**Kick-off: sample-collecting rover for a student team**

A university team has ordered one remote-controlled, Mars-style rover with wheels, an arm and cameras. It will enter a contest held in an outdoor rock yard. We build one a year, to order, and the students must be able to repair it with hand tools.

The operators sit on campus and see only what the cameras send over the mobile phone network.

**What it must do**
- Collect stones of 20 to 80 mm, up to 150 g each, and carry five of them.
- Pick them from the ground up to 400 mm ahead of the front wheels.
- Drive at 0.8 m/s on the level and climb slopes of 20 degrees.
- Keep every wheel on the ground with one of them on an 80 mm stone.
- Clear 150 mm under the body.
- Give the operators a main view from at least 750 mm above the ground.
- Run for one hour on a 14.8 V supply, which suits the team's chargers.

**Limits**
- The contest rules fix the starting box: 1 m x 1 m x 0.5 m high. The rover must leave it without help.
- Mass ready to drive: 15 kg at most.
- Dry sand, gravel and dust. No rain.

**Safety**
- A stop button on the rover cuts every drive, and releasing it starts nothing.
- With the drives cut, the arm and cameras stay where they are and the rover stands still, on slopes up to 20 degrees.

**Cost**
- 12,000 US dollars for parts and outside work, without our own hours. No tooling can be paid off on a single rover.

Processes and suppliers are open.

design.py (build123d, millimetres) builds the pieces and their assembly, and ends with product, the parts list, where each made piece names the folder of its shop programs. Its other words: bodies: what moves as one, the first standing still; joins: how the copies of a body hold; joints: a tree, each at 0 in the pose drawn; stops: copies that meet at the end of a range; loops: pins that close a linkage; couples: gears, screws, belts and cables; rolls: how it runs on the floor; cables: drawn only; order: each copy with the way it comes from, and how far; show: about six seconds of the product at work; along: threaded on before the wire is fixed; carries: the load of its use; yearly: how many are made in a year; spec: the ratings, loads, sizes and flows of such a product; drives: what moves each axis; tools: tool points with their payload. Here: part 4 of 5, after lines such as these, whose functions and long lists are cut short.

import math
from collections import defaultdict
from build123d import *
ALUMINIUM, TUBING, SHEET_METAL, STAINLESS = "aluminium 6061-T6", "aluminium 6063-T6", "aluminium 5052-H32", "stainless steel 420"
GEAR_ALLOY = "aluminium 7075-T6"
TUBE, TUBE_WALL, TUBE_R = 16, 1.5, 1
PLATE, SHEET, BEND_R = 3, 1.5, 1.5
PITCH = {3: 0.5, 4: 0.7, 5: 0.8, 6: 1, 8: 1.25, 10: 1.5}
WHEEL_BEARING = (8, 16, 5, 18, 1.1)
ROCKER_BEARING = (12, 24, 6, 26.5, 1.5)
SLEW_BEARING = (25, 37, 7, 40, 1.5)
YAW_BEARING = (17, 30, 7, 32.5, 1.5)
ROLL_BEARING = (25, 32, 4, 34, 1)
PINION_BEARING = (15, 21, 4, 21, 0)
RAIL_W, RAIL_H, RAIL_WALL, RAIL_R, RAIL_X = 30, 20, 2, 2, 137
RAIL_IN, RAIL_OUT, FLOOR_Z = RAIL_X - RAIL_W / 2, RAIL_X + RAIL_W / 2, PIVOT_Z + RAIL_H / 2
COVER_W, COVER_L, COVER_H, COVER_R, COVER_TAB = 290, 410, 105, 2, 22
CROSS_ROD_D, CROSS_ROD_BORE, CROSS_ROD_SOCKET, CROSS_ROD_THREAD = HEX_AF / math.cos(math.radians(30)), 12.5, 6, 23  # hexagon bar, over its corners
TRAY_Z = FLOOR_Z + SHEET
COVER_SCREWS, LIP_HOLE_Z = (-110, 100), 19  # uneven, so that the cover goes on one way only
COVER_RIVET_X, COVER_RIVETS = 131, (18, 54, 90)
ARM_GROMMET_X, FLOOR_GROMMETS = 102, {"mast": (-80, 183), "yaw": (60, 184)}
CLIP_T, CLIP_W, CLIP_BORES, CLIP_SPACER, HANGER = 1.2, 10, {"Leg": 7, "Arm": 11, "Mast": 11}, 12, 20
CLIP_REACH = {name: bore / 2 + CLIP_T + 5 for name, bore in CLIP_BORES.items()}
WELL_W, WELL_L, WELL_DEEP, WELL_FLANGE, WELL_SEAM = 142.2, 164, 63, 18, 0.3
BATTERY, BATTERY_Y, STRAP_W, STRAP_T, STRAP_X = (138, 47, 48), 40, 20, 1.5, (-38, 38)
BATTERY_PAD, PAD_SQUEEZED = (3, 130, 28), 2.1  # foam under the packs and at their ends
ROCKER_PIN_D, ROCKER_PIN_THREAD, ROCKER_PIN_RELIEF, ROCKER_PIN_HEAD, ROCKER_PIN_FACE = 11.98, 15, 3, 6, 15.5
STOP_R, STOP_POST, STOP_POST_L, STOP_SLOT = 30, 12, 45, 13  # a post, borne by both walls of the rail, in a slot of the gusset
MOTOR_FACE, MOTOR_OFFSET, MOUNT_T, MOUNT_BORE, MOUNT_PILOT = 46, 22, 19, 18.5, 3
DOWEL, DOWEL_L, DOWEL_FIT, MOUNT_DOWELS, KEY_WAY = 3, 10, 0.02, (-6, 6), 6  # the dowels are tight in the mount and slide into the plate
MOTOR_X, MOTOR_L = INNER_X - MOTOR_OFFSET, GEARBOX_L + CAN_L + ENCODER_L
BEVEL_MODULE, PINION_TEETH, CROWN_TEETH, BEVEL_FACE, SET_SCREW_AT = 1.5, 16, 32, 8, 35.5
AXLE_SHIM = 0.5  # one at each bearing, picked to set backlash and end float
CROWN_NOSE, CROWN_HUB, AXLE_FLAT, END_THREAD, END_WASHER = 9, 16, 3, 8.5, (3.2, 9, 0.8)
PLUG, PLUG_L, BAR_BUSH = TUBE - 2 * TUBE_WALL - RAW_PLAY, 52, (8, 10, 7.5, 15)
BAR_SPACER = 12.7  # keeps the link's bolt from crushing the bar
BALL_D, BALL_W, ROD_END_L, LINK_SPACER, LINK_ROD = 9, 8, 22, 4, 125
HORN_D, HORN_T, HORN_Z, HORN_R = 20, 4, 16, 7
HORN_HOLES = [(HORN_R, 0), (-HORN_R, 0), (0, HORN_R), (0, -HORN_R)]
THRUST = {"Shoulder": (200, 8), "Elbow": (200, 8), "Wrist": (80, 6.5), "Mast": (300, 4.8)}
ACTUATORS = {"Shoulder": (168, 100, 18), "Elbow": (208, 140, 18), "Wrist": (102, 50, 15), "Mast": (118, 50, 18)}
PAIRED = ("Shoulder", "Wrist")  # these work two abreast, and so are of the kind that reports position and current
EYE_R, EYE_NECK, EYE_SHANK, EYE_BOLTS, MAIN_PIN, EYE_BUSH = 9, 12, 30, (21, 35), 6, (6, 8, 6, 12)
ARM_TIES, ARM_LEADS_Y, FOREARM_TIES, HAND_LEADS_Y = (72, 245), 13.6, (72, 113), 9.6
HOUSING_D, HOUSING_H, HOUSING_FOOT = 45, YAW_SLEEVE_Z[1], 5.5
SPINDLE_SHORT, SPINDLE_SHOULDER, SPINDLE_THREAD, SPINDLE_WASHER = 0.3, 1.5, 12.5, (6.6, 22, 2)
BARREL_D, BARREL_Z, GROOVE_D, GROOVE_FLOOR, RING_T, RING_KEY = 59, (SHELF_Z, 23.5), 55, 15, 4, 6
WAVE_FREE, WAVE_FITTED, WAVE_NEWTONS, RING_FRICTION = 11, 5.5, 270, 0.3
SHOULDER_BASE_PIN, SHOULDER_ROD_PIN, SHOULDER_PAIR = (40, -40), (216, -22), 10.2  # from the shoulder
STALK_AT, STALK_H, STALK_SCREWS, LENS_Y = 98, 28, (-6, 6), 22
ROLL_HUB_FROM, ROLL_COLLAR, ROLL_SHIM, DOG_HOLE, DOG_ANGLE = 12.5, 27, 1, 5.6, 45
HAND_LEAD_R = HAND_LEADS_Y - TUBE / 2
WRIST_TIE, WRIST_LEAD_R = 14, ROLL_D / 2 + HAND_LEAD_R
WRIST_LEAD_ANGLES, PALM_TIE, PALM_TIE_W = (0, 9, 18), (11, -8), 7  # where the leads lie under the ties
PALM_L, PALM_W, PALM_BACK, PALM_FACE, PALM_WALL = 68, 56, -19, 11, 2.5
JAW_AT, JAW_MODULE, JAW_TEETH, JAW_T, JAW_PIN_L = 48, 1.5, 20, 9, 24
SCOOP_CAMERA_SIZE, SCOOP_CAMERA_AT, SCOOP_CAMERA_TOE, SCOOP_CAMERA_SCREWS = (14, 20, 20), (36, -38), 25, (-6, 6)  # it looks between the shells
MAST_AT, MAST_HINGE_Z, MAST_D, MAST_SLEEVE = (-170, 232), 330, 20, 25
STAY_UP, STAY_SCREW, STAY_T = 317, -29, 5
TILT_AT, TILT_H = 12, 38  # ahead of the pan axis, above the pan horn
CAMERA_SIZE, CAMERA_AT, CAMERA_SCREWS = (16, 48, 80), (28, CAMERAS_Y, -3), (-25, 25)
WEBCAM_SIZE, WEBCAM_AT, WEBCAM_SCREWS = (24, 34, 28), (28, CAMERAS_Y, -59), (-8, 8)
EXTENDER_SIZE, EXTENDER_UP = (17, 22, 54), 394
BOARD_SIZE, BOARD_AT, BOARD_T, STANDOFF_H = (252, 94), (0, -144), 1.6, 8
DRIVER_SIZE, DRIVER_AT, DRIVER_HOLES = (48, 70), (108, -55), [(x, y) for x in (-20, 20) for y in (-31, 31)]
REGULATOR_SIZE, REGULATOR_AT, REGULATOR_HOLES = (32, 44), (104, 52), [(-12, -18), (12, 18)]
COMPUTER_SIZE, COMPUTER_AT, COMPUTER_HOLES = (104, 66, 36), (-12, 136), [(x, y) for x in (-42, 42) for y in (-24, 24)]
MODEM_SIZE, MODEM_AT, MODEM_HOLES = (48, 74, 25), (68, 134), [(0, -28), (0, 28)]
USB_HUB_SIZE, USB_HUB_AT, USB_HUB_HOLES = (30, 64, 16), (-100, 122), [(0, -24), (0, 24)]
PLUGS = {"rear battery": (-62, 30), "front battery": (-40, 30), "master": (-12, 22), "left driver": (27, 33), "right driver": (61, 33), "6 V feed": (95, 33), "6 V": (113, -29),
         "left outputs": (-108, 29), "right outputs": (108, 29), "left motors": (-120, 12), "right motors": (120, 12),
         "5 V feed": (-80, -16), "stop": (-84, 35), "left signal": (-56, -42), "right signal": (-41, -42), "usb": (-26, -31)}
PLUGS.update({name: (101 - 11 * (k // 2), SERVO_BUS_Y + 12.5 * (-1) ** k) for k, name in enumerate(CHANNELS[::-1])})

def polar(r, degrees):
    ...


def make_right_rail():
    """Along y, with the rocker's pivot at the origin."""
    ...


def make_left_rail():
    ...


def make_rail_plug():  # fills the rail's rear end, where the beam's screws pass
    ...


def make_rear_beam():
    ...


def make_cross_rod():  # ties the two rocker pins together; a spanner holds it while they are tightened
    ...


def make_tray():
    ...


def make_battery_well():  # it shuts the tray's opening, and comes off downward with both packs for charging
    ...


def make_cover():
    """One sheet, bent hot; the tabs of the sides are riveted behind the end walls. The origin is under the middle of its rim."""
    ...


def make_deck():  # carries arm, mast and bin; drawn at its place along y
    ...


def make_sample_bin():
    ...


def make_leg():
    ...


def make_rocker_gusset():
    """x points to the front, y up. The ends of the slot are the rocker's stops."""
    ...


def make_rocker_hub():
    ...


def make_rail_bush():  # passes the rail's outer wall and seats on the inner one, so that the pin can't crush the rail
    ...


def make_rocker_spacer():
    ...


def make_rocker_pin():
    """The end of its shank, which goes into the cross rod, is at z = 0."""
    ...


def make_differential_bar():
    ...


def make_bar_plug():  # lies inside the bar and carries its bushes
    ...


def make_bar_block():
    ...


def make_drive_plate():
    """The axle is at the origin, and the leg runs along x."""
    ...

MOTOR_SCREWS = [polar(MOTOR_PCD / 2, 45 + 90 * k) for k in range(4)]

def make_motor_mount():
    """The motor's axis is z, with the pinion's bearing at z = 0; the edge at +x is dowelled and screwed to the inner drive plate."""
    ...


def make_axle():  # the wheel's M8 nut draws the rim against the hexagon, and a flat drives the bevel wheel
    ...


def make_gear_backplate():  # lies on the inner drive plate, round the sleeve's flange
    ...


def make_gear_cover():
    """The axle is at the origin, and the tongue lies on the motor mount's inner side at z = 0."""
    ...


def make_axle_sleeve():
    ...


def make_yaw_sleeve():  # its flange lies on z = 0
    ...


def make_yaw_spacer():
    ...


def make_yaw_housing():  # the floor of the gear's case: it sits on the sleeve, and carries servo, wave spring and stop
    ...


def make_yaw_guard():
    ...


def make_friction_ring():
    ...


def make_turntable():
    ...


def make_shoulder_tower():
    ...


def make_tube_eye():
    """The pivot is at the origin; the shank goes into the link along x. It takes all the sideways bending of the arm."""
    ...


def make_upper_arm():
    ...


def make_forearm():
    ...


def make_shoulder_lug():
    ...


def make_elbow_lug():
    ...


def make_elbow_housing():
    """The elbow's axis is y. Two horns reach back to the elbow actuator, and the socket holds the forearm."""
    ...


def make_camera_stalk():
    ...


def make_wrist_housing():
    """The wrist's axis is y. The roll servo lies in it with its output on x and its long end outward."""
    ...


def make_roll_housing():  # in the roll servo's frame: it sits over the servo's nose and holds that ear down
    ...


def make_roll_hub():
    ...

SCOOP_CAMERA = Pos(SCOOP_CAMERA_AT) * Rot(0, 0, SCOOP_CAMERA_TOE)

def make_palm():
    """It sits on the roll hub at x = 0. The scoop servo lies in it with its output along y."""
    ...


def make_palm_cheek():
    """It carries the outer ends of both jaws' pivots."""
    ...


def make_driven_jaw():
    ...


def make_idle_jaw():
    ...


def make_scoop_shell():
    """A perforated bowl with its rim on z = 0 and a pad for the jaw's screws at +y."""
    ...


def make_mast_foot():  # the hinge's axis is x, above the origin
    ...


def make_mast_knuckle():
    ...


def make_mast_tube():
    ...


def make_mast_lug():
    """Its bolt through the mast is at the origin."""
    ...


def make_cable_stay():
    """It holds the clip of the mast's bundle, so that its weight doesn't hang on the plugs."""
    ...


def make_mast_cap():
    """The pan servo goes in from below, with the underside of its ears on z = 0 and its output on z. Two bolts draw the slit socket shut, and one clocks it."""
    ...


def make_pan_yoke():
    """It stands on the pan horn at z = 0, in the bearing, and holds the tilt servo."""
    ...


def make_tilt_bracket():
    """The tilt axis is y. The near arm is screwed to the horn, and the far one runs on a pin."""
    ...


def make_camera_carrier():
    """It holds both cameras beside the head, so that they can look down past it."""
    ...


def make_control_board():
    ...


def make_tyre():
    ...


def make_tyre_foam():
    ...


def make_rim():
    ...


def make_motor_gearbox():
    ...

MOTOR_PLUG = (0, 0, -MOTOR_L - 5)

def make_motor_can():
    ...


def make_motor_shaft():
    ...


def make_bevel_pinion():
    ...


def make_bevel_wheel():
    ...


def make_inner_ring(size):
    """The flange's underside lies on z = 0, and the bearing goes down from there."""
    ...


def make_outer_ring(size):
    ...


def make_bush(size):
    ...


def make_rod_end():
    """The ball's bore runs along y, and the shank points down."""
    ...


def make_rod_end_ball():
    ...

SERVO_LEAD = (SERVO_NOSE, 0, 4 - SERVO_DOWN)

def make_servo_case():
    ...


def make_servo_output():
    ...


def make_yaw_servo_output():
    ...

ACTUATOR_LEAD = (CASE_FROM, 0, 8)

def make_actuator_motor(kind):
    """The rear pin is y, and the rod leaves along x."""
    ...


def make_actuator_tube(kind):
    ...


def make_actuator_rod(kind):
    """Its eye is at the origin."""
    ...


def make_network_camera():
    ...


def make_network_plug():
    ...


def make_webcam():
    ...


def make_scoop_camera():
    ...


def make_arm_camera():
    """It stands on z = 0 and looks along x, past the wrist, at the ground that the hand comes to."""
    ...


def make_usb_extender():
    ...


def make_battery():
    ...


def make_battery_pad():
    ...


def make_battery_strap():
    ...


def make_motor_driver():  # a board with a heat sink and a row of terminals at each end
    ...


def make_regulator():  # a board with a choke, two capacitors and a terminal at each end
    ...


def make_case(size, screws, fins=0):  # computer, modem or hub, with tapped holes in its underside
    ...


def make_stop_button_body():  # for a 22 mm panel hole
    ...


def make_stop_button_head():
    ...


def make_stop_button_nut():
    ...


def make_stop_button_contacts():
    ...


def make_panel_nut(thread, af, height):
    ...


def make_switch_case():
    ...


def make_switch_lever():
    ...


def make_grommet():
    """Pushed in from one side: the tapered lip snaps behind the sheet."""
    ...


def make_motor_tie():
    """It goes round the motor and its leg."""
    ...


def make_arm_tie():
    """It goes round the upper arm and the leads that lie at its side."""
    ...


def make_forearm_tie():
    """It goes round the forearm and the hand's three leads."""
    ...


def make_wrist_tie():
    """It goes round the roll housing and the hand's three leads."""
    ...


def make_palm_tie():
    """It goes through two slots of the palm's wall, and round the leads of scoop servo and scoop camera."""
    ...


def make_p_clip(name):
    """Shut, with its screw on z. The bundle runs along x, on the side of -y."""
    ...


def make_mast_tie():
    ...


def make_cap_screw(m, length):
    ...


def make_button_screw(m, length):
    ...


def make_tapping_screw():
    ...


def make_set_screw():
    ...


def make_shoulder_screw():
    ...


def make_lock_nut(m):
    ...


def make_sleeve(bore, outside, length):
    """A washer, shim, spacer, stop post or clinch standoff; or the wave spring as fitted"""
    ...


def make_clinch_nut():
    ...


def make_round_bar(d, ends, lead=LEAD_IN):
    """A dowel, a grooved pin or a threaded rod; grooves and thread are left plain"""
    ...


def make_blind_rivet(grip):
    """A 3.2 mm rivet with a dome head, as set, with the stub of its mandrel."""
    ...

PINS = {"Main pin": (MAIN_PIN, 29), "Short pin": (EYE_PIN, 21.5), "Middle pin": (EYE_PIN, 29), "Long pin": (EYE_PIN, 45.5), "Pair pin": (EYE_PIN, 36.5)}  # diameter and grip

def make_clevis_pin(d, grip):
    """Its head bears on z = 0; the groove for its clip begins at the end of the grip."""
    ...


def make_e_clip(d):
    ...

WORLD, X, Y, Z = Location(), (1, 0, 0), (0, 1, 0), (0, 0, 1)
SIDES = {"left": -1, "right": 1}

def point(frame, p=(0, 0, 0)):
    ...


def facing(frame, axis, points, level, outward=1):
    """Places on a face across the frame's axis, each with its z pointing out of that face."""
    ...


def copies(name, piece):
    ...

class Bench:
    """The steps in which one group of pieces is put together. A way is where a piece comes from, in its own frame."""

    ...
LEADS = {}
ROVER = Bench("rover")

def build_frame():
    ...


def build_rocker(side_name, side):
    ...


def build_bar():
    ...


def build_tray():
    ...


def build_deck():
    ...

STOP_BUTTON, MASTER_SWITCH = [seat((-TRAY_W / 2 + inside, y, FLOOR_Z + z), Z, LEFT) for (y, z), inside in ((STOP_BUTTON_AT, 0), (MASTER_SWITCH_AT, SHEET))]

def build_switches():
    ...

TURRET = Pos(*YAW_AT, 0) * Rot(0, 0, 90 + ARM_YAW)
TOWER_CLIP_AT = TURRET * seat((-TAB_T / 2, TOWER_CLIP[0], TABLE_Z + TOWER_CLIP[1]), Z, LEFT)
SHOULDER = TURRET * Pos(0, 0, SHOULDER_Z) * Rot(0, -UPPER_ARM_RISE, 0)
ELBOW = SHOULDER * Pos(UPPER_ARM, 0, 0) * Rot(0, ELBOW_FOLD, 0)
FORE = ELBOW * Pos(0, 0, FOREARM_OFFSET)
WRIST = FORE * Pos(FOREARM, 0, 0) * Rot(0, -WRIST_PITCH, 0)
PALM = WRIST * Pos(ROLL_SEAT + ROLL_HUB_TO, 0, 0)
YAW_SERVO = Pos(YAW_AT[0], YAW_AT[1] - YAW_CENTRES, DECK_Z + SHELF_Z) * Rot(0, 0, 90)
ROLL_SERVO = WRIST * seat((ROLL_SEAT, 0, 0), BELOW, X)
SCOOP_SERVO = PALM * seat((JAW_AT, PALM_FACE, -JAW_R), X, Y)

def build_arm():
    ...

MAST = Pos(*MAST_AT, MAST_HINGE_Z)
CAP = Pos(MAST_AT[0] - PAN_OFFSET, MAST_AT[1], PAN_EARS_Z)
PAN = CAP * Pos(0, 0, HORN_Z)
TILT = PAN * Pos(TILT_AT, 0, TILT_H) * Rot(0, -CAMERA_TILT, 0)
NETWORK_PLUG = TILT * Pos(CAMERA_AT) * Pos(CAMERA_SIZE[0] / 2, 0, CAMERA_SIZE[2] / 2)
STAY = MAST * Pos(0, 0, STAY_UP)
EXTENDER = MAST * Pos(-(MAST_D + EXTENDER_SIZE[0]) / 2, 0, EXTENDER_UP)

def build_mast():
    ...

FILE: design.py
def build_cover():
    cover, rim = Bench("cover"), Pos(0, 0, FLOOR_Z)
    cover.put("Cover", "frame", rim)
    for end in (1, -1):
        cover.rivets(6, facing(rim, "Y", [(s * COVER_RIVET_X, z) for s in (1, -1) for z in COVER_RIVETS], end * COVER_L / 2, end))
    ROVER.take(cover, Z, 120)
    for side in SIDES.values():
        ROVER.screws("Button", 4, 8, "frame", facing(rim, "X", [(y, LIP_HOLE_Z) for y in COVER_SCREWS], side * COVER_W / 2, side))


build_frame()
build_bar()
for side_name, side in SIDES.items():
    build_rocker(side_name, side)
build_tray()
build_switches()
build_deck()
build_arm()
build_mast()
build_cover()


# Supply rails
#   14.8 V, 2 x 30 A   each pack behind a 30 A fuse and an ideal diode of its own, then both through the master switch; neither pack can charge the other, and a chopper burns what braking returns
#   14.8 V, 2 x 15 A   a rail for each motor driver at its peak, behind a 30 A relay and a 15 A fuse
#   14.8 V, 7 A        feed of the 6 V regulator, behind a 16 A relay and a 10 A fuse
#   14.8 V, 0.2 A      charging line of these three rails: stop button, a transistor that only the microcontroller turns on, a resetting 0.2 A fuse and 10 ohm
#   6 V, 15 A          6 V regulator, back to the board's eleven servo sockets, each behind a resetting 2 A fuse
#   5 V, 6 A           5 V regulator, behind its own fuse and a diode: computer, modem, USB hub and cameras stay on after a stop
#   5 V, 0.1 A         the board's own regulator, for its microcontroller
# Loads
#   wheel motors, 2.5 A rated and 7.5 A peak each   red and yellow cores from the driver of their side, by way of the board's braking relay; a green lead whose four encoder cores are drawn as one
#   two servos of 2.5 A peak, three of 1.2 A and six actuators of 1 A   three cores each, from the board; their position sensors are inside them
#   actuators in pairs, at shoulder and wrist   each reports position and current on its signal core; the microcontroller closes one loop for the pair, evens out the two currents, and stops both if one fails to answer
#   motor drivers   a serial lead each from a UART of the microcontroller, which hangs on the USB hub
#   stop button     a twin lead in the feed of all five relays' coils and of the charging line; master switch: two leads in the live core
#   network camera  blue lead to the modem; webcam (by its repeater), arm camera and scoop camera: USB leads to the hub
# The microcontroller turns the charging line on for half a second, closes the relays and turns it off. A stop, a reset or a loss of power drops them: the drives are cut, and resting contacts short each wheel motor.
# Releasing the stop button starts nothing: the microcontroller senses the stop, and waits for a new command.
# The plugs on the leads' ends are left out, but for the network camera's

CABLES = []
RED, BLACK, YELLOW, GREEN, ORANGE, BROWN, BLUE = [f"{colour} rubber" for colour in ("#c8281e", "black", "#d9c023", "#2f8f4e", "#e2681c", "#5a3220", "#2458c8")]
CORE, THIN, POWER, HEAVY = 1.35, 2.2, 3, 4.2  # single cores
LEAD, DATA = 3, 4  # sheathed leads of two to four cores, and network cable
NETWORK_BOW, TILT_BOW = 80, 52  # how far these two leads bow forward under the head


def on(body, frame, *points):
    return [(body, Vector(point(frame, p))) for p in points]


def fixed(*points):
    return on("frame", WORLD, *points)


def cable(d, finish, corners, radius=30):
    """A lead along straight runs, each corner rounded as far as the runs allow."""
    ways = [b - a for (_, a), (_, b) in zip(corners, corners[1:])]
    room = [way.length * (0.95 if k in (0, len(ways) - 1) else 0.475) for k, way in enumerate(ways)]
    ways = [way.normalized() for way in ways]
    through = [[corners[0][0], corners[0][1], ways[0]]]
    for k, (body, at) in enumerate(corners[1:-1]):
        back = min(room[k], room[k + 1], radius * math.tan(math.radians(ways[k].get_angle(ways[k + 1]) / 2)) + 2)
        through += [[body, at - ways[k] * back, ways[k]], [body, at + ways[k + 1] * back, ways[k + 1]]]
    through.append([corners[-1][0], corners[-1][1], ways[-1]])
    CABLES.append({"d": d, "finish": finish, "through": [[body, [round(v, 2) for v in at], [round(v, 3) for v in way]] for body, at, way in through]})


def strands(corners, count, d):
    """The ways of leads that lie side by side along one way."""
    r, places, side = d / 2 / math.sin(math.pi / count) + 0.05, [at for _, at in corners], Vector(0.3, 0.2, 1)
    leads = [[] for _ in range(count)]
    for k, (body, at) in enumerate(corners):
        along = ((places[min(k + 1, len(places) - 1)] - at).normalized() if k < len(places) - 1 else Vector()) + ((at - places[k - 1]).normalized() if k else Vector())
        along = along.normalized()
        side = (side - along * side.dot(along)).normalized()
        for n, lead in enumerate(leads):
            u, v = polar(r, 360 * n / count)
            lead.append((body, at + side * u + along.cross(side) * v))
    return leads


def servo_lead(corners, radius):
    """Ground, 6 V and signal."""
    for core, colour in zip(strands(corners, 3, CORE), (BROWN, RED, ORANGE)):
        cable(CORE, colour, core, radius)


def rising(at, level):
    """From a socket straight up to the level at which its lead runs."""
    return fixed(at, (at[0], at[1], level))


def socket(name, beside=(0, 0)):
    return (BOARD_AT[0] + PLUGS[name][0] + beside[0], BOARD_AT[1] + PLUGS[name][1] + beside[1], FLOOR_Z + STANDOFF_H + BOARD_T)


def edge_socket(name, beside, level):
    """From a socket that faces forward at the board's edge, out over the well and up to the level at which its lead runs."""
    x, _, z = socket(name, (beside, 0))
    edge = BOARD_AT[1] + BOARD_SIZE[1] / 2
    return fixed((x, edge, z + 4), (x, edge + 32, z + 4), (x, edge + 32, level))


def terminal(at, x, y):
    return (at[0] + x, at[1] + y, FLOOR_Z + STANDOFF_H + 12)


def port(at, size, x, y):
    return (at[0] + x, at[1] + y, TRAY_Z + size[2])


def hop(d, finish, start, end, level):
    cable(d, finish, rising(start, level) + rising(end, level)[::-1], 4 * d)


def wire_box():
    well_top = FLOOR_Z - WELL_DEEP + SHEET + PAD_SQUEEZED + BATTERY[2]
    five, six = [(s * REGULATOR_AT[0], REGULATOR_AT[1]) for s in (-1, 1)]
    for pole, colour in ((1, RED), (-1, BLACK)):
        for name, y, level in (("rear battery", -BATTERY_Y, 296), ("front battery", BATTERY_Y, 284)):  # with slack to lower the well
            x = PLUGS[name][0] + 3.6 * pole
            cable(HEAVY, colour, edge_socket(name, 3.6 * pole, level) + rising((x, y + 8, well_top), level)[::-1], 14)
        for name, side in SIDES.items():
            hop(POWER, colour, socket(f"{name} driver", (0, -2.5 * pole)), terminal((side * DRIVER_AT[0], DRIVER_AT[1]), 2.5 * pole - side * 9, 28.5), 311 + 3.5 * side + 1.7 * pole)
        hop(POWER, colour, socket("6 V feed", (0, -2.5 * pole)), terminal(six, 2.5 * pole, 17), 296 + 1.5 * pole)
        hop(POWER, colour, terminal(six, 2.5 * pole, -17), socket("6 V", (0, 2.5 * pole)), 288 + 1.5 * pole)
        hop(THIN, colour, socket("5 V feed", (2 * pole, 0)), terminal(five, 2.5 * pole, -17), 297 + 1.5 * pole)
    for end, level in ((port(COMPUTER_AT, COMPUTER_SIZE, -48, -24), 290), (port(MODEM_AT, MODEM_SIZE, -14, -28), 296), (port(USB_HUB_AT, USB_HUB_SIZE, 0, -26), 275)):
        hop(LEAD, BLACK, terminal(five, (end[0] - five[0]) / 60, 17), end, level)
    for name, side in SIDES.items():
        driver = (side * DRIVER_AT[0], DRIVER_AT[1])
        hop(LEAD, GREEN, socket(f"{name} signal"), terminal(driver, -side * 12, -28.5), 282)
        for k, colour in enumerate((YELLOW, RED, RED, YELLOW)):
            hop(THIN, colour, terminal(driver, 4 * k - 6, -28.5), socket(f"{name} outputs", (4 * k - 6, 0)), 274)
    hop(LEAD, BLACK, socket("usb"), port(USB_HUB_AT, USB_HUB_SIZE, 0, -14), 302)
    hop(LEAD, BLACK, port(USB_HUB_AT, USB_HUB_SIZE, 0, -2), port(COMPUTER_AT, COMPUTER_SIZE, -48, 0), 290)
    hop(DATA, BLUE, port(COMPUTER_AT, COMPUTER_SIZE, 48, 0), port(MODEM_AT, MODEM_SIZE, 8, -8), 292)
    for pole in (-1, 1):
        lug = on("frame", MASTER_SWITCH, (9.5 * pole, 0, -70 - 8 * pole), (9.5 * pole, 0, -28))
        cable(HEAVY, RED, edge_socket("master", 5.5 * pole, lug[0][1].Z + 8) + fixed((PLUGS["master"][0] + 5.5 * pole, 24, lug[0][1].Z + 8)) + lug, 14)
    cable(LEAD, BLACK, rising(socket("stop"), STOP_BUTTON.position.Z) + on("frame", STOP_BUTTON, (0, 0, -70), (0, 0, -47)), 12)
    x, y = FLOOR_GROMMETS["yaw"]
    lead = on("frame", YAW_SERVO, *[Vector(SERVO_LEAD) + Vector(step) for step in ((16, 14, -20), (16, 0, -2), (0, 0, 0))])
    servo_lead(rising(socket("arm yaw"), 304) + fixed((x, y, 304), (x, y, 206)) + lead, 14)


def wire_legs():
    """Six leads a side share clip and grommet. On the left their loop stays low, clear of the stop button and the folded mast."""
    z, gripped = FLOOR_Z + LIP_HOLE_Z, TRAY_Z + CLIP_SPACER + CLIP_T + CLIP_BORES["Leg"] / 2
    for side_name, side in SIDES.items():
        rocker = f"{side_name} rocker"
        trunk = sorted(strands(fixed((side * 74, 0, gripped), (side * 116, 0, gripped), (side * 132, 0, z)), 6, THIN), key=lambda lead: lead[-1][1].Y)
        for end_name, end in (("rear", -1), ("front", 1)):
            leg, up = LEADS[f"{side_name} {end_name}"], -side * end
            if side < 0:
                way = fixed((-160, 2.6 * end, z), (-192, 7 * end, z + 22)) + on(rocker, WORLD, (-203, 34 * end, z - 8))
            else:
                way = fixed((160, 2.6 * end, z), (184, 8 * end, z + 34)) + on(rocker, WORLD, (193, 52 * end, z + 6))
            way += on(rocker, leg, (210, 15 * up, 180), (190, 15 * up, 160), (170, 0, MOTOR_X + 1))
            for k, (lead, colour) in enumerate(zip(strands(way, 3, THIN), (RED, YELLOW, GREEN))):
                if colour == GREEN:
                    start = rising(terminal((side * DRIVER_AT[0], DRIVER_AT[1]), side * (7 + 3 * end), 28.5), 277)
                else:
                    start = rising(socket(f"{side_name} motors", (2.1 * end, 5.5 * (k - 0.5))), 290) + fixed((side * (76 + 2.5 * end), -100, 288 + 2.5 * k))
                start += fixed((side * 70, 3 * end - 20, 273)) + trunk[k + (3 if end > 0 else 0)]
                cable(THIN, colour, start + lead + on(rocker, leg, (MOTOR_FACE - MOTOR_PLUG[2], 2.5 * (k - 1), MOTOR_X)), 16)


def hand_leads():
    """Ways of the leads of roll servo, scoop camera and scoop servo: tied on both sides of the wrist's pitch and of its roll, and too short to reach the shells."""
    ways = []
    for k, angle in enumerate(WRIST_LEAD_ANGLES):
        z, (r, y) = 2 * HAND_LEAD_R * (k - 1), polar(WRIST_LEAD_R, angle)
        way = on("forearm", FORE, (10, 16 + LEAD * k, 0), (42, 16, z), (60, HAND_LEADS_Y, z), (124, HAND_LEADS_Y, z), (142, 22, z - 18))
        if k == 0:  # it turns back under the tie, to its servo
            way += on("wrist", WRIST, (6, 18, -34)) + on("wrist", ROLL_SERVO, (35, 0, 0), (35, 0, 25), (r, 0, 25), (r, 0, SERVO_LEAD[2]), SERVO_LEAD)
        else:  # one coil lets the palm roll
            tied = (PALM_TIE[1] + HAND_LEAD_R * (2 * k - 3), -PALM_W / 2 - HAND_LEAD_R)
            way += on("wrist", WRIST, (4, 19, z - 27)) + on("wrist", ROLL_SERVO, (r, y, 3), (r, y, 26.5), (68, y + 6, 26.5))
            way += on("palm", PALM, (-26, tied[0], -68), (-26, *tied), (26, *tied))
        ways.append(way)
    camera, servo = PALM * SCOOP_CAMERA * Pos(SCOOP_CAMERA_SIZE[0] / 2, 0, -SCOOP_CAMERA_SIZE[2] / 2), SCOOP_SERVO * Pos(SERVO_LEAD)
    return ways[0], ways[1] + on("palm", camera, (0, 0, -20), (0, 0, 0)), ways[2] + on("palm", servo, (7.5, 16.5, 0), (7.5, 0, 0), (0, 0, 0))


def wire_arm():
    """The bundle is gripped at the grommet and at the tower, and has slack between them for the whole yaw."""
    z, beside = TRAY_Z + CLIP_SPACER + CLIP_T + CLIP_BORES["Arm"] / 2, -ARM_LEADS_Y
    trunk = fixed((84, -70, 320), (ARM_GROMMET_X, 100, 320), (ARM_GROMMET_X, 150, z), (ARM_GROMMET_X, 230, z), (126, 236, 300), (162, 202, 294))
    trunk += on("turret", WORLD, (218, 206, 292)) + on("turret", TOWER_CLIP_AT, *[(x, -CLIP_REACH["Arm"], CLIP_T + CLIP_BORES["Arm"] / 2) for x in (-32, 22)])
    rise = on("turret", TURRET, (-8, -34, 384)) + on("upper arm", SHOULDER, (46, beside - 1, 0), (60, beside, 0), (84, beside, 0))
    along = on("upper arm", SHOULDER, (102, -24, -2), (116, -24, -2), (150, beside - 1, 0), (194, -18, 1), (219, -25, 2), (235, beside, 0), (258, beside, 0), (280, -14, -24), (315, 16, -20))
    along += on("forearm", ELBOW, (14, 24, -8), (2, 22, 34))
    leads = strands(trunk + rise + along, 8, LEAD)
    lead_of = lambda name, *more: on(f"{name} case", LEADS[name], *more, Vector(ACTUATOR_LEAD) - Vector(9, 0, -1), ACTUATOR_LEAD)
    tower, whole = len(trunk), len(trunk + rise + along)
    roll, scoop_camera, scoop = hand_leads()
    # The spare length of the scoop servo's lead hangs from the upper arm, out of the scoop's way; no lead crosses the shells
    spare = on("upper arm", SHOULDER, (272, 20, -24), (236, 29, -2), (180, 34, 6)) + on("turret", TURRET, (110, 42, 440), (78, 42, 340), (98, 42, 340), (132, 42, 444))
    spare += on("upper arm", SHOULDER, (196, 38, -6), (250, 33, -8))
    ends = [("right shoulder actuator", tower, on("turret", TURRET, (14, -46, 352), (34, -32, 292), (44, -SHOULDER_PAIR, 292)) + lead_of("right shoulder actuator")),
            ("left shoulder actuator", tower, on("turret", TURRET, (14, -52, 350), (46, -30, 285), (46, SHOULDER_PAIR, 285)) + lead_of("left shoulder actuator")),
            ("elbow actuator", tower + 2, on("upper arm", SHOULDER, (70, -14, 26)) + lead_of("elbow actuator", (-20, 0, 10))),
            ("left wrist actuator", whole, on("forearm", ELBOW, (6, 20, 58)) + lead_of("left wrist actuator")),
            ("right wrist actuator", whole, on("forearm", ELBOW, (-8, 22, 62), (-8, -18, 60)) + lead_of("right wrist actuator")),
            ("wrist roll", whole - 1, roll),
            ("scoop", whole - 3, spare + leads[6][whole - 3:whole - 1] + scoop)]
    for lead, (name, leaves, end) in zip(leads, ends):
        servo_lead(rising(socket(name), 320) + lead[:leaves] + end, 26)
    cable(LEAD, BLACK, rising(port(USB_HUB_AT, USB_HUB_SIZE, 8, 4), 330) + fixed((50, 44, 330)) + leads[-1][1:whole - 1] + scoop_camera, 26)
    camera = FORE * Pos(STALK_AT, 0, TUBE / 2 + STALK_H)
    cable(LEAD, BLACK, rising(port(USB_HUB_AT, USB_HUB_SIZE, 0, 10), 326) + fixed((50, 50, 326)) + trunk[1:] + rise + along + on("forearm", FORE, (-2, 8, 44)) + on("forearm", camera, (-40, 0, 8), (-10, 0, 8)), 26)


def wire_mast():
    x, y = FLOOR_GROMMETS["mast"]
    middle = CLIP_T + CLIP_BORES["Mast"] / 2
    low, held = FLOOR_Z - HANGER - middle, (STAY_SCREW - CLIP_REACH["Mast"], -middle)
    way = fixed((x, y, 290), (x, y, 252), (x, y, low), (-124, y, low), (-150, y + 8, low), (-193, 199, low), (-196, 199, MAST_HINGE_Z + 28))
    way += on("mast", WORLD, (-197, 216, 428), (-199, 225, 500), (-202, 225, 580)) + on("mast", STAY, (*held, -28), (*held, 22)) + on("mast", WORLD, (-219, 225, 730))
    leads = strands(way, 5, DATA)
    slack = lambda u, bow: on("mast", CAP, (u, bow, -76), (u - 6, bow, -44))  # for the head's pan
    aside = lambda k: [(body, at + Vector(0, 0, k)) for body, at in fixed((60, -80, 330), (-56, 130, 330))]
    cable(DATA, BLUE, rising(port(MODEM_AT, MODEM_SIZE, 0, 22), 300) + [("frame", leads[0][0][1] + Vector(0, 0, 16))] + leads[0][1:] + slack(-24, NETWORK_BOW) + on("mast", CAP, (-34, 26, -24), (-32, 28, 16))
          + on("pan", PAN, (-18, 40, 62)) + on("tilt", NETWORK_PLUG, (-3, 0, 40), (0, 0, 16)), 40)
    cable(LEAD, BLACK, rising(socket("pan"), 330) + aside(0) + leads[1] + on("mast", CAP, (-10, -10, -46), (16, 0, -46)) + on("mast", CAP, Vector(SERVO_LEAD) + Vector(2, 0, 0)), 30)
    cable(LEAD, BLACK, rising(socket("tilt"), 326) + aside(-4.5) + leads[2] + slack(-36, TILT_BOW) + on("mast", CAP, (-48, 24, -24), (-34, 34, 24)) + on("pan", PAN, (-12, 34, TILT_H + 26), (TILT_AT + 11.6, 15.7, TILT_H + 30), (TILT_AT + 11.6, 15.7, TILT_H)), 30)
    cable(DATA, BLACK, rising(port(USB_HUB_AT, USB_HUB_SIZE, 0, 22), 284) + leads[3][:-1] + on("mast", EXTENDER, (0, 0, -45), (0, 0, -EXTENDER_SIZE[2] / 2)), 30)
    cable(LEAD, BLACK, on("mast", EXTENDER, (0, 0, EXTENDER_SIZE[2] / 2), (0, 0, 44), (-22, 22, 40), (-36, 24, -62), (-60, 24, -52), (-66, 26, 20), (-50, 32, 56), (0, 44, 66))
          + on("tilt", TILT * Pos(WEBCAM_AT), (12, 0, -44), (12, 0, -WEBCAM_SIZE[2] / 2)), 30)
    servo_lead(rising(socket("mast actuator"), 322) + fixed((50, -70, 322), (x + 14, 140, 320)) + leads[4][:8] + on("mast", MAST, (-30, -6, 158), (-26, 26, 184))
          + on("mast actuator case", LEADS["mast actuator"], Vector(ACTUATOR_LEAD) + Vector(-14, 0, 3), ACTUATOR_LEAD), 26)


wire_box()
wire_legs()
wire_arm()
wire_mast()


if __name__ == "__main__":
    assembly = Compound(children=[
        *copies("Rear beam", make_rear_beam()),  # Rear beam
        *copies("Bar block", make_bar_block()),  # Bar block
        *copies("Cap screw M4x30", make_cap_screw(4, 30)),  # Cap screw M4x30
        *copies("Left rail", make_left_rail()),  # Left rail
        *copies("Rail plug", make_rail_plug()),  # Rail plug
        *copies("Cap screw M4x40", make_cap_screw(4, 40)),  # Cap screw M4x40
        *copies("Right rail", make_right_rail()),  # Right rail
        *copies("Cross rod", make_cross_rod()),  # Cross rod
        *copies("Differential bar", make_differential_bar()),  # Differential bar
        *copies("Bar plug", make_bar_plug()),  # Bar plug
        *copies("Bar bush", make_bush(BAR_BUSH)),  # Bar bush
        *copies("Washer M4", make_sleeve(4.3, 9, 0.8)),  # Washer M4
        *copies("Button screw M4x12", make_button_screw(4, 12)),  # Button screw M4x12
        *copies("Washer M8", make_sleeve(8.4, 16, 1.6)),  # Washer M8
        *copies("Shoulder screw", make_shoulder_screw()),  # Shoulder screw
        *copies("Rocker hub", make_rocker_hub()),  # Rocker hub
        *copies("Rocker gusset", make_rocker_gusset()),  # Rocker gusset
        *copies("Drive plate", make_drive_plate()),  # Drive plate
        *copies("Axle sleeve", make_axle_sleeve()),  # Axle sleeve
        *copies("Wheel bearing outer ring", make_outer_ring(WHEEL_BEARING)),  # Wheel bearing outer ring
        *copies("Wheel bearing inner ring", make_inner_ring(WHEEL_BEARING)),  # Wheel bearing inner ring
        *copies("Motor mount", make_motor_mount()),  # Motor mount
        *copies("Dowel", make_round_bar(DOWEL, (0, DOWEL_L), 0.3)),  # Dowel
        *copies("Pinion bearing outer ring", make_outer_ring(PINION_BEARING)),  # Pinion bearing outer ring
        *copies("Pinion bearing inner ring", make_inner_ring(PINION_BEARING)),  # Pinion bearing inner ring
        *copies("Button screw M4x10", make_button_screw(4, 10)),  # Button screw M4x10
        *copies("Leg", make_leg()),  # Leg
        *copies("Button screw M5x30", make_button_screw(5, 30)),  # Button screw M5x30
        *copies("Lock nut M5", make_lock_nut(5)),  # Lock nut M5
        *copies("Link rod", make_round_bar(4, (-LINK_ROD, 0))),  # Link rod
        *copies("Jam nut", make_panel_nut(4, 7, 2)),  # Jam nut
        *copies("Rod end", make_rod_end()),  # Rod end
        *copies("Rod end ball", make_rod_end_ball()),  # Rod end ball
        *copies("Spacer 4", make_sleeve(4.3, 8, LINK_SPACER)),  # Spacer 4
        *copies("Button screw M4x30", make_button_screw(4, 30)),  # Button screw M4x30
        *copies("Lock nut M4", make_lock_nut(4)),  # Lock nut M4
        *copies("Gearbox", make_motor_gearbox()),  # Gearbox
        *copies("Motor", make_motor_can()),  # Motor
        *copies("Motor shaft", make_motor_shaft()),  # Motor shaft
        *copies("Bevel pinion", make_bevel_pinion()),  # Bevel pinion
        *copies("Set screw", make_set_screw()),  # Set screw
        *copies("Bevel wheel", make_bevel_wheel()),  # Bevel wheel
        *copies("Axle shim", make_sleeve(8.05, 10, AXLE_SHIM)),  # Axle shim
        *copies("Axle", make_axle()),  # Axle
        *copies("End washer", make_sleeve(*END_WASHER)),  # End washer
        *copies("Motor tie", make_motor_tie()),  # Motor tie
        *copies("Gear backplate", make_gear_backplate()),  # Gear backplate
        *copies("Gear cover", make_gear_cover()),  # Gear cover
        *copies("Spacer 16", make_sleeve(4.3, 8, TUBE)),  # Spacer 16
        *copies("Rocker bearing outer ring", make_outer_ring(ROCKER_BEARING)),  # Rocker bearing outer ring
        *copies("Rocker bearing inner ring", make_inner_ring(ROCKER_BEARING)),  # Rocker bearing inner ring
        *copies("Stop post", make_sleeve(6, STOP_POST, STOP_POST_L)),  # Stop post
        *copies("Cap screw M6x12", make_cap_screw(6, 12)),  # Cap screw M6x12
        *copies("Rail bush", make_rail_bush()),  # Rail bush
        *copies("Rocker spacer", make_rocker_spacer()),  # Rocker spacer
        *copies("Rocker pin", make_rocker_pin()),  # Rocker pin
        *copies("Bar spacer", make_sleeve(4.3, 8, BAR_SPACER)),  # Bar spacer
        *copies("Button screw M4x35", make_button_screw(4, 35)),  # Button screw M4x35
        *copies("Tyre", make_tyre()),  # Tyre
        *copies("Tyre foam", make_tyre_foam()),  # Tyre foam
        *copies("Rim", make_rim()),  # Rim
        *copies("Lock nut M8", make_lock_nut(8)),  # Lock nut M8
        *copies("Tray", make_tray()),  # Tray
        *copies("Clinch standoff", make_sleeve(3, 4.2, STANDOFF_H)),  # Clinch standoff
        *copies("Clinch nut", make_clinch_nut()),  # Clinch nut
        *copies("Grommet", make_grommet()),  # Grommet
        *copies("Rivet 8", make_blind_rivet(SHEET + RAIL_WALL)),  # Rivet 8
        *copies("Battery well", make_battery_well()),  # Battery well
        *copies("Battery pad", make_battery_pad()),  # Battery pad
        *copies("Rivet 6", make_blind_rivet(2 * SHEET)),  # Rivet 6

        *copies("Control board", make_control_board()),  # Control board
        *copies("Motor driver", make_motor_driver()),  # Motor driver
        *copies("5 V regulator", make_regulator()),  # 5 V regulator
        *copies("6 V regulator", make_regulator()),  # 6 V regulator
        *copies("Button screw M3x6", make_button_screw(3, 6)),  # Button screw M3x6
        *copies("Computer", make_case(COMPUTER_SIZE, COMPUTER_HOLES, fins=11)),  # Computer
        *copies("Modem", make_case(MODEM_SIZE, MODEM_HOLES)),  # Modem
        *copies("USB hub", make_case(USB_HUB_SIZE, USB_HUB_HOLES)),  # USB hub
        *copies("Battery", make_battery()),  # Battery
        *copies("Battery strap", make_battery_strap()),  # Battery strap
        *copies("Spacer 12", make_sleeve(4.3, 8, CLIP_SPACER)),  # Spacer 12
        *copies("Leg clip", make_p_clip("Leg")),  # Leg clip
        *copies("Button screw M4x20", make_button_screw(4, 20)),  # Button screw M4x20
        *copies("Arm clip", make_p_clip("Arm")),  # Arm clip
        *copies("Spacer 20", make_sleeve(4.3, 8, HANGER)),  # Spacer 20
        *copies("Mast clip", make_p_clip("Mast")),  # Mast clip
        *copies("Deck", make_deck()),  # Deck
        *copies("Button screw M4x16", make_button_screw(4, 16)),  # Button screw M4x16
        *copies("Sample bin", make_sample_bin()),  # Sample bin
        *copies("Button screw M4x6", make_button_screw(4, 6)),  # Button screw M4x6
        *copies("Stop button body", make_stop_button_body()),  # Stop button body
        *copies("Stop button head", make_stop_button_head()),  # Stop button head
        *copies("Stop button nut", make_stop_button_nut()),  # Stop button nut
        *copies("Stop button contacts", make_stop_button_contacts()),  # Stop button contacts
        *copies("Master switch", make_switch_case()),  # Master switch
        *copies("Master switch lever", make_switch_lever()),  # Master switch lever
        *copies("Switch nut", make_panel_nut(12, 14, 2.5)),  # Switch nut
        *copies("Servo case", make_servo_case()),  # Servo case
        *copies("Servo output", make_servo_output()),  # Servo output
        *copies("Yaw sleeve", make_yaw_sleeve()),  # Yaw sleeve
        *copies("Yaw bearing outer ring", make_outer_ring(YAW_BEARING)),  # Yaw bearing outer ring
        *copies("Yaw bearing inner ring", make_inner_ring(YAW_BEARING)),  # Yaw bearing inner ring
        *copies("Yaw spacer", make_yaw_spacer()),  # Yaw spacer
        *copies("Yaw housing", make_yaw_housing()),  # Yaw housing
        *copies("Yaw guard", make_yaw_guard()),  # Yaw guard
        *copies("Yaw servo case", make_servo_case()),  # Yaw servo case
        *copies("Yaw servo output", make_yaw_servo_output()),  # Yaw servo output
        *copies("Wave spring", make_sleeve(HOUSING_D + 1, GROOVE_D - 1, WAVE_FITTED)),  # Wave spring
        *copies("Friction ring", make_friction_ring()),  # Friction ring
        *copies("Slewing bearing outer ring", make_outer_ring(SLEW_BEARING)),  # Slewing bearing outer ring
        *copies("Slewing bearing inner ring", make_inner_ring(SLEW_BEARING)),  # Slewing bearing inner ring
        *copies("Turntable", make_turntable()),  # Turntable
        *copies("Spindle washer", make_sleeve(*SPINDLE_WASHER)),  # Spindle washer
        *copies("Shoulder tower", make_shoulder_tower()),  # Shoulder tower
        *copies("Upper arm", make_upper_arm()),  # Upper arm
        *copies("Tube eye", make_tube_eye()),  # Tube eye
        *copies("Button screw M3x20", make_button_screw(3, 20)),  # Button screw M3x20
        *copies("Lock nut M3", make_lock_nut(3)),  # Lock nut M3
        *copies("Eye bush", make_bush(EYE_BUSH)),  # Eye bush
        *copies("Shoulder lug", make_shoulder_lug()),  # Shoulder lug
        *copies("Button screw M3x25", make_button_screw(3, 25)),  # Button screw M3x25
        *copies("Elbow lug", make_elbow_lug()),  # Elbow lug
        *copies("Main pin", make_clevis_pin(*PINS["Main pin"])),  # Main pin
        *copies("Clip for 6 mm pin", make_e_clip(6)),  # Clip for 6 mm pin
        *copies("Shoulder actuator motor", make_actuator_motor("Shoulder")),  # Shoulder actuator motor
        *copies("Shoulder actuator tube", make_actuator_tube("Shoulder")),  # Shoulder actuator tube
        *copies("Shoulder actuator rod", make_actuator_rod("Shoulder")),  # Shoulder actuator rod
        *copies("Pair pin", make_clevis_pin(*PINS["Pair pin"])),  # Pair pin
        *copies("Middle pin", make_clevis_pin(*PINS["Middle pin"])),  # Middle pin
        *copies("Clip for 4 mm pin", make_e_clip(4)),  # Clip for 4 mm pin
        *copies("Forearm", make_forearm()),  # Forearm
        *copies("Elbow housing", make_elbow_housing()),  # Elbow housing
        *copies("Camera stalk", make_camera_stalk()),  # Camera stalk
        *copies("Arm camera", make_arm_camera()),  # Arm camera
        *copies("Cap screw M3x50", make_cap_screw(3, 50)),  # Cap screw M3x50
        *copies("Wrist housing", make_wrist_housing()),  # Wrist housing
        *copies("Cap screw M3x4", make_cap_screw(3, 4)),  # Cap screw M3x4
        *copies("Roll housing", make_roll_housing()),  # Roll housing
        *copies("Roll bearing outer ring", make_outer_ring(ROLL_BEARING)),  # Roll bearing outer ring
        *copies("Roll bearing inner ring", make_inner_ring(ROLL_BEARING)),  # Roll bearing inner ring
        *copies("Roll hub", make_roll_hub()),  # Roll hub
        *copies("Roll shim", make_sleeve(ROLL_BEARING[0] + 0.05, ROLL_COLLAR, ROLL_SHIM)),  # Roll shim
        *copies("Scoop camera", make_scoop_camera()),  # Scoop camera
        *copies("Tapping screw", make_tapping_screw()),  # Tapping screw
        *copies("Palm", make_palm()),  # Palm
        *copies("Button screw M3x8", make_button_screw(3, 8)),  # Button screw M3x8
        *copies("Light servo case", make_servo_case()),  # Light servo case
        *copies("Light servo output", make_servo_output()),  # Light servo output
        *copies("Grooved pin 4x24", make_round_bar(4, (0, JAW_PIN_L))),  # Grooved pin 4x24
        *copies("Driven jaw", make_driven_jaw()),  # Driven jaw
        *copies("Scoop shell", make_scoop_shell()),  # Scoop shell
        *copies("Idle jaw", make_idle_jaw()),  # Idle jaw
        *copies("Palm cheek", make_palm_cheek()),  # Palm cheek
        *copies("Wrist actuator motor", make_actuator_motor("Wrist")),  # Wrist actuator motor
        *copies("Wrist actuator tube", make_actuator_tube("Wrist")),  # Wrist actuator tube
        *copies("Wrist actuator rod", make_actuator_rod("Wrist")),  # Wrist actuator rod
        *copies("Long pin", make_clevis_pin(*PINS["Long pin"])),  # Long pin
        *copies("Forearm tie", make_forearm_tie()),  # Forearm tie
        *copies("Wrist tie", make_wrist_tie()),  # Wrist tie
        *copies("Palm tie", make_palm_tie()),  # Palm tie
        *copies("Elbow actuator motor", make_actuator_motor("Elbow")),  # Elbow actuator motor
        *copies("Elbow actuator tube", make_actuator_tube("Elbow")),  # Elbow actuator tube
        *copies("Elbow actuator rod", make_actuator_rod("Elbow")),  # Elbow actuator rod
        *copies("Short pin", make_clevis_pin(*PINS["Short pin"])),  # Short pin
        *copies("Arm tie", make_arm_tie()),  # Arm tie
        *copies("Mast foot", make_mast_foot()),  # Mast foot
        *copies("Mast tube", make_mast_tube()),  # Mast tube
        *copies("Mast lug", make_mast_lug()),  # Mast lug
        *copies("Mast knuckle", make_mast_knuckle()),  # Mast knuckle
        *copies("Button screw M3x30", make_button_screw(3, 30)),  # Button screw M3x30
        *copies("Cable stay", make_cable_stay()),  # Cable stay
        *copies("Mast cap", make_mast_cap()),  # Mast cap
        *copies("Pan yoke", make_pan_yoke()),  # Pan yoke
        *copies("Cap screw M3x12", make_cap_screw(3, 12)),  # Cap screw M3x12
        *copies("Camera carrier", make_camera_carrier()),  # Camera carrier
        *copies("Network camera", make_network_camera()),  # Network camera
        *copies("Webcam", make_webcam()),  # Webcam
        *copies("Tilt bracket", make_tilt_bracket()),  # Tilt bracket
        *copies("Button screw M3x10", make_button_screw(3, 10)),  # Button screw M3x10
        *copies("Network plug", make_network_plug()),  # Network plug
        *copies("Button screw M3x5", make_button_screw(3, 5)),  # Button screw M3x5
        *copies("Grooved pin 4x10", make_round_bar(4, (0, 10))),  # Grooved pin 4x10
        *copies("USB extender", make_usb_extender()),  # USB extender
        *copies("Mast tie", make_mast_tie()),  # Mast tie
        *copies("Mast actuator motor", make_actuator_motor("Mast")),  # Mast actuator motor
        *copies("Mast actuator tube", make_actuator_tube("Mast")),  # Mast actuator tube
        *copies("Mast actuator rod", make_actuator_rod("Mast")),  # Mast actuator rod
        *copies("Cover", make_cover()),  # Cover
        *copies("Button screw M4x8", make_button_screw(4, 8)),  # Button screw M4x8
    ])


def made(material, finish, *names, **words):
    return {name: {"folder": name.lower().replace(" ", "_"), "material": material, "finish": finish, **words} for name in names}


def bought(name, material, finish, grams, **words):
    return {"bought": name, "material": material, "finish": finish, "grams": grams, **words}


def thread(m, start, end, male=False, pitch=None):
    return {"male": male, "d": m, "pitch": pitch or PITCH[m], "from": list(start), "to": list(end)}


def tapped(points, low, high):
    return [thread(3, (*p, low), (*p, high)) for p in points]


WHEEL = "1/8 monster truck wheel 170 x 92, tyre glued on a 17 mm hexagon rim"
GEARMOTOR = "planetary gear motor 36 mm, 12 V 30 W, 27:1, 220 rpm, 0.9 N m, 2.8 N m peak, with encoder"
ROD_END = "female rod end M4, bore 4, high-tilt ball, 1.5 kN"
SERVO = "digital hobby servo 6 V, standard size, metal gears, magnetic encoder, 360 deg, 3.2 N m, with round metal horn"
YAW_DRIVE = "digital winch servo 6 V, standard size, metal gears, magnetic encoder, five turns, 3.2 N m, with a steel pinion on its spline, module 1, 20 teeth"
LIGHT_SERVO = "digital hobby servo 6 V, standard size, metal gears, magnetic encoder, 360 deg, 0.94 N m, with round metal horn"
ACTUATOR_INPUT = {False: "servo input", True: "serial servo input, position/current feedback"}
MUSHROOM = "emergency stop button 22 mm, 40 mm head, twist release, 1 NC"
TOGGLE = "toggle switch M12, on-off, SPST, 50 A 24 V DC"
SCREW_STANDARDS = {"Cap": "ISO4762", "Button": "ISO7380"}

PIECES = {
    **made(TUBING, "white paint", "Left rail", "Right rail"),
    **made(TUBING, "#26272a anodised", "Leg", "Differential bar", "Mast tube"),
    **made(TUBING, "aluminium", "Upper arm", "Forearm"),
    **made(ALUMINIUM, "#26272a anodised", "Rocker gusset", "Rear beam"),
    **made(ALUMINIUM, "aluminium", "Bar block", "Bar plug", "Rail plug", "Drive plate", "Motor mount", "Axle sleeve", "Deck", "Roll hub", "Tube eye"),
    **made(ALUMINIUM, "aluminium", "Rail bush", "Rocker spacer", "Yaw sleeve", "Yaw spacer"),
    **made(GEAR_ALLOY, "#8b8d8a anodised", "Turntable"),
    **made(ALUMINIUM, "aluminium", "Cross rod", threads=[thread(10, (0, 0, s * (RAIL_IN - CROSS_ROD_SOCKET)), (0, 0, s * (RAIL_IN - CROSS_ROD_THREAD))) for s in (1, -1)]),
    **made(ALUMINIUM, "#e0402a anodised", "Rocker hub"),
    **made(STAINLESS, "stainless steel", "Rocker pin", threads=[thread(10, (0, 0, -ROCKER_PIN_THREAD), (0, 0, -ROCKER_PIN_RELIEF), male=True)]),
    **made(STAINLESS, "stainless steel", "Axle"),
    **made(SHEET_METAL, "aluminium", "Tray", "Battery well", "Sample bin", "Tilt bracket", "Gear backplate"),
    **made("ASA", "white plastic", "Cover"),
    **made("acetal (POM)", "white plastic", "Palm cheek"),
    **made("PA12", "white plastic", "Yaw housing", "Yaw guard", "Friction ring", "Shoulder tower", "Shoulder lug", "Elbow lug", "Elbow housing", "Wrist housing", "Roll housing", "Palm", "Driven jaw", "Idle jaw"),
    **made("PA12", "black plastic", "Scoop shell", "Camera stalk", "Mast foot", "Mast knuckle", "Mast lug", "Cable stay", "Mast cap", "Pan yoke", "Camera carrier", "Gear cover"),
    **made("FR4", "green", "Control board"),

    "Tyre": bought(WHEEL, "rubber", "black rubber", 310),
    "Tyre foam": bought(WHEEL, "foam", "grey foam", 35),
    "Rim": bought(WHEEL, "PA6", "black plastic", 105),
    "Gearbox": bought(GEARMOTOR, "steel", "blackened steel", 165, threads=tapped(MOTOR_SCREWS, 0, -7)),
    "Motor": bought(GEARMOTOR, "steel", "black paint", 200),
    "Motor shaft": bought(GEARMOTOR, "steel", "steel", 10),
    "Bevel pinion": bought("steel bevel pinion, module 1.5, 16 teeth, bore 8, hardened, hub ground to 15 to order", "steel C45", "steel", 32, threads=[thread(5, (3, 0, SET_SCREW_AT), (7.5, 0, SET_SCREW_AT))]),
    "Bevel wheel": bought("steel bevel gear, module 1.5, 32 teeth, hardened, hub faced and bore 8 broached with a flat to order", "steel C45", "steel", 62),
    "Rod end": bought(ROD_END, "brass", "brass", 7, threads=[thread(4, (0, 0, -ROD_END_L), (0, 0, 11 - ROD_END_L))]),
    "Rod end ball": bought(ROD_END, "bearing steel", "chrome", 2),
    **{f"{kind} bearing {ring} ring": bought(f"{'flanged ' if size[4] else ''}ball bearing {code}-2RS, {size[0]} x {size[1]} x {size[2]}, sealed", "bearing steel", "steel", share * grams)
       for kind, code, size, grams in (("Wheel", "F688", WHEEL_BEARING, 4), ("Rocker", "F6901", ROCKER_BEARING, 12), ("Slewing", "F6805", SLEW_BEARING, 24), ("Yaw", "F6903", YAW_BEARING, 19),
                                       ("Roll", "F6705", ROLL_BEARING, 7.5), ("Pinion", "6702", PINION_BEARING, 3.4))
       for ring, share in (("outer", 0.65), ("inner", 0.35))},
    "Bar bush": bought("flanged plain bush 8 x 10 x 7.5, flange 15, plastic", "acetal (POM)", "dark grey plastic", 0.5),
    "Eye bush": bought("flanged plain bush 6 x 8 x 6, flange 12, plastic", "acetal (POM)", "dark grey plastic", 0.3),
    **{f"{kind} case": bought(name, "PA6-GF30", "black plastic", grams) for kind, name, grams in (("Servo", SERVO, 59), ("Yaw servo", YAW_DRIVE, 59), ("Light servo", LIGHT_SERVO, 52))},
    "Yaw servo output": bought(YAW_DRIVE, "steel", "steel", 16),
    **{f"{kind} output": bought(name, "aluminium", "aluminium", 6, threads=tapped(HORN_HOLES, HORN_Z, HORN_Z - HORN_T)) for kind, name in (("Servo", SERVO), ("Light servo", LIGHT_SERVO))},
    **{f"{kind} actuator {part}": bought(f"miniature linear actuator 6 V, {THRUST[kind][0]} N, {THRUST[kind][1]} mm/s, stroke {ACTUATORS[kind][1]}, lead screw, with {ACTUATOR_INPUT[kind in PAIRED]}", material, finish, round(share * grams))
       for kind, grams in (("Shoulder", 74), ("Elbow", 84), ("Wrist", 40), ("Mast", 70))
       for part, material, finish, share in (("motor", "PA6-GF30", "black plastic", 0.55), ("tube", "aluminium", "aluminium", 0.25), ("rod", "aluminium", "aluminium", 0.2))},

    "Network camera": bought("network camera 720p, 5 V 3 W, power over its lead", "ABS", "black plastic", 70, threads=[thread(3, (0, 0, z), (6, 0, z)) for z in CAMERA_SCREWS]),
    "Network plug": bought("RJ45 plug with boot", "PC", "#2f7fd6 plastic", 3),
    "Webcam": bought("USB webcam 5 V 1 W", "ABS", "black plastic", 30, threads=[thread(3, (0, y, 0), (6, y, 0)) for y in WEBCAM_SCREWS]),
    "Arm camera": bought("USB camera, small case, 5 V 1 W", "ABS", "black plastic", 16, threads=tapped([(x, 0) for x in STALK_SCREWS], 0, 7)),
    "Scoop camera": bought("miniature USB camera, wide angle, 5 V 1 W", "ABS", "white plastic", 8, threads=[thread(3, (0, 0, z), (6, 0, z)) for z in SCOOP_CAMERA_SCREWS]),
    "USB extender": bought("USB line repeater 5 V", "ABS", "black plastic", 18),
    "Battery": bought("hard-case lithium battery 4S 14.8 V 5 Ah 20C, 138 x 47 x 48, with protection board and thermistor", "ABS", "#22407a plastic", 560),
    "Battery pad": bought("self-adhesive foam strip 3 x 28 x 130", "foam", "black foam", 1),
    "Battery strap": bought("hook-and-loop strap 20 x 250", "fabric", "black fabric", 5, flexible=True),
    "Motor driver": bought("dual brushed motor driver 6 to 30 V, 2 x 12 A, current limit, encoder inputs, serial", "FR4", "black plastic", 65),
    "5 V regulator": bought("step-down regulator module 5 V 6 A", "FR4", "green plastic", 20),
    "6 V regulator": bought("step-down regulator module 6 V 15 A", "FR4", "green plastic", 25),
    "Computer": bought("fanless single-board computer in a finned case, 5 V 12 W", "aluminium", "aluminium", 290, threads=tapped(COMPUTER_HOLES, 0, 6)),
    "Modem": bought("4G modem and router with inner aerials and one port that powers a camera, 5 V 4 W", "ABS", "black plastic", 110, threads=tapped(MODEM_HOLES, 0, 6)),
    "USB hub": bought("USB hub, 4 ports, 5 V", "ABS", "black plastic", 35, threads=tapped(USB_HUB_HOLES, 0, 6)),
    "Stop button body": bought(MUSHROOM, "pa6", "black plastic", 14, threads=[thread(22, (0, 0, -13), (0, 0, -0.5), male=True, pitch=1.5)]),
    "Stop button head": bought(MUSHROOM, "pa6", "red plastic", 14),
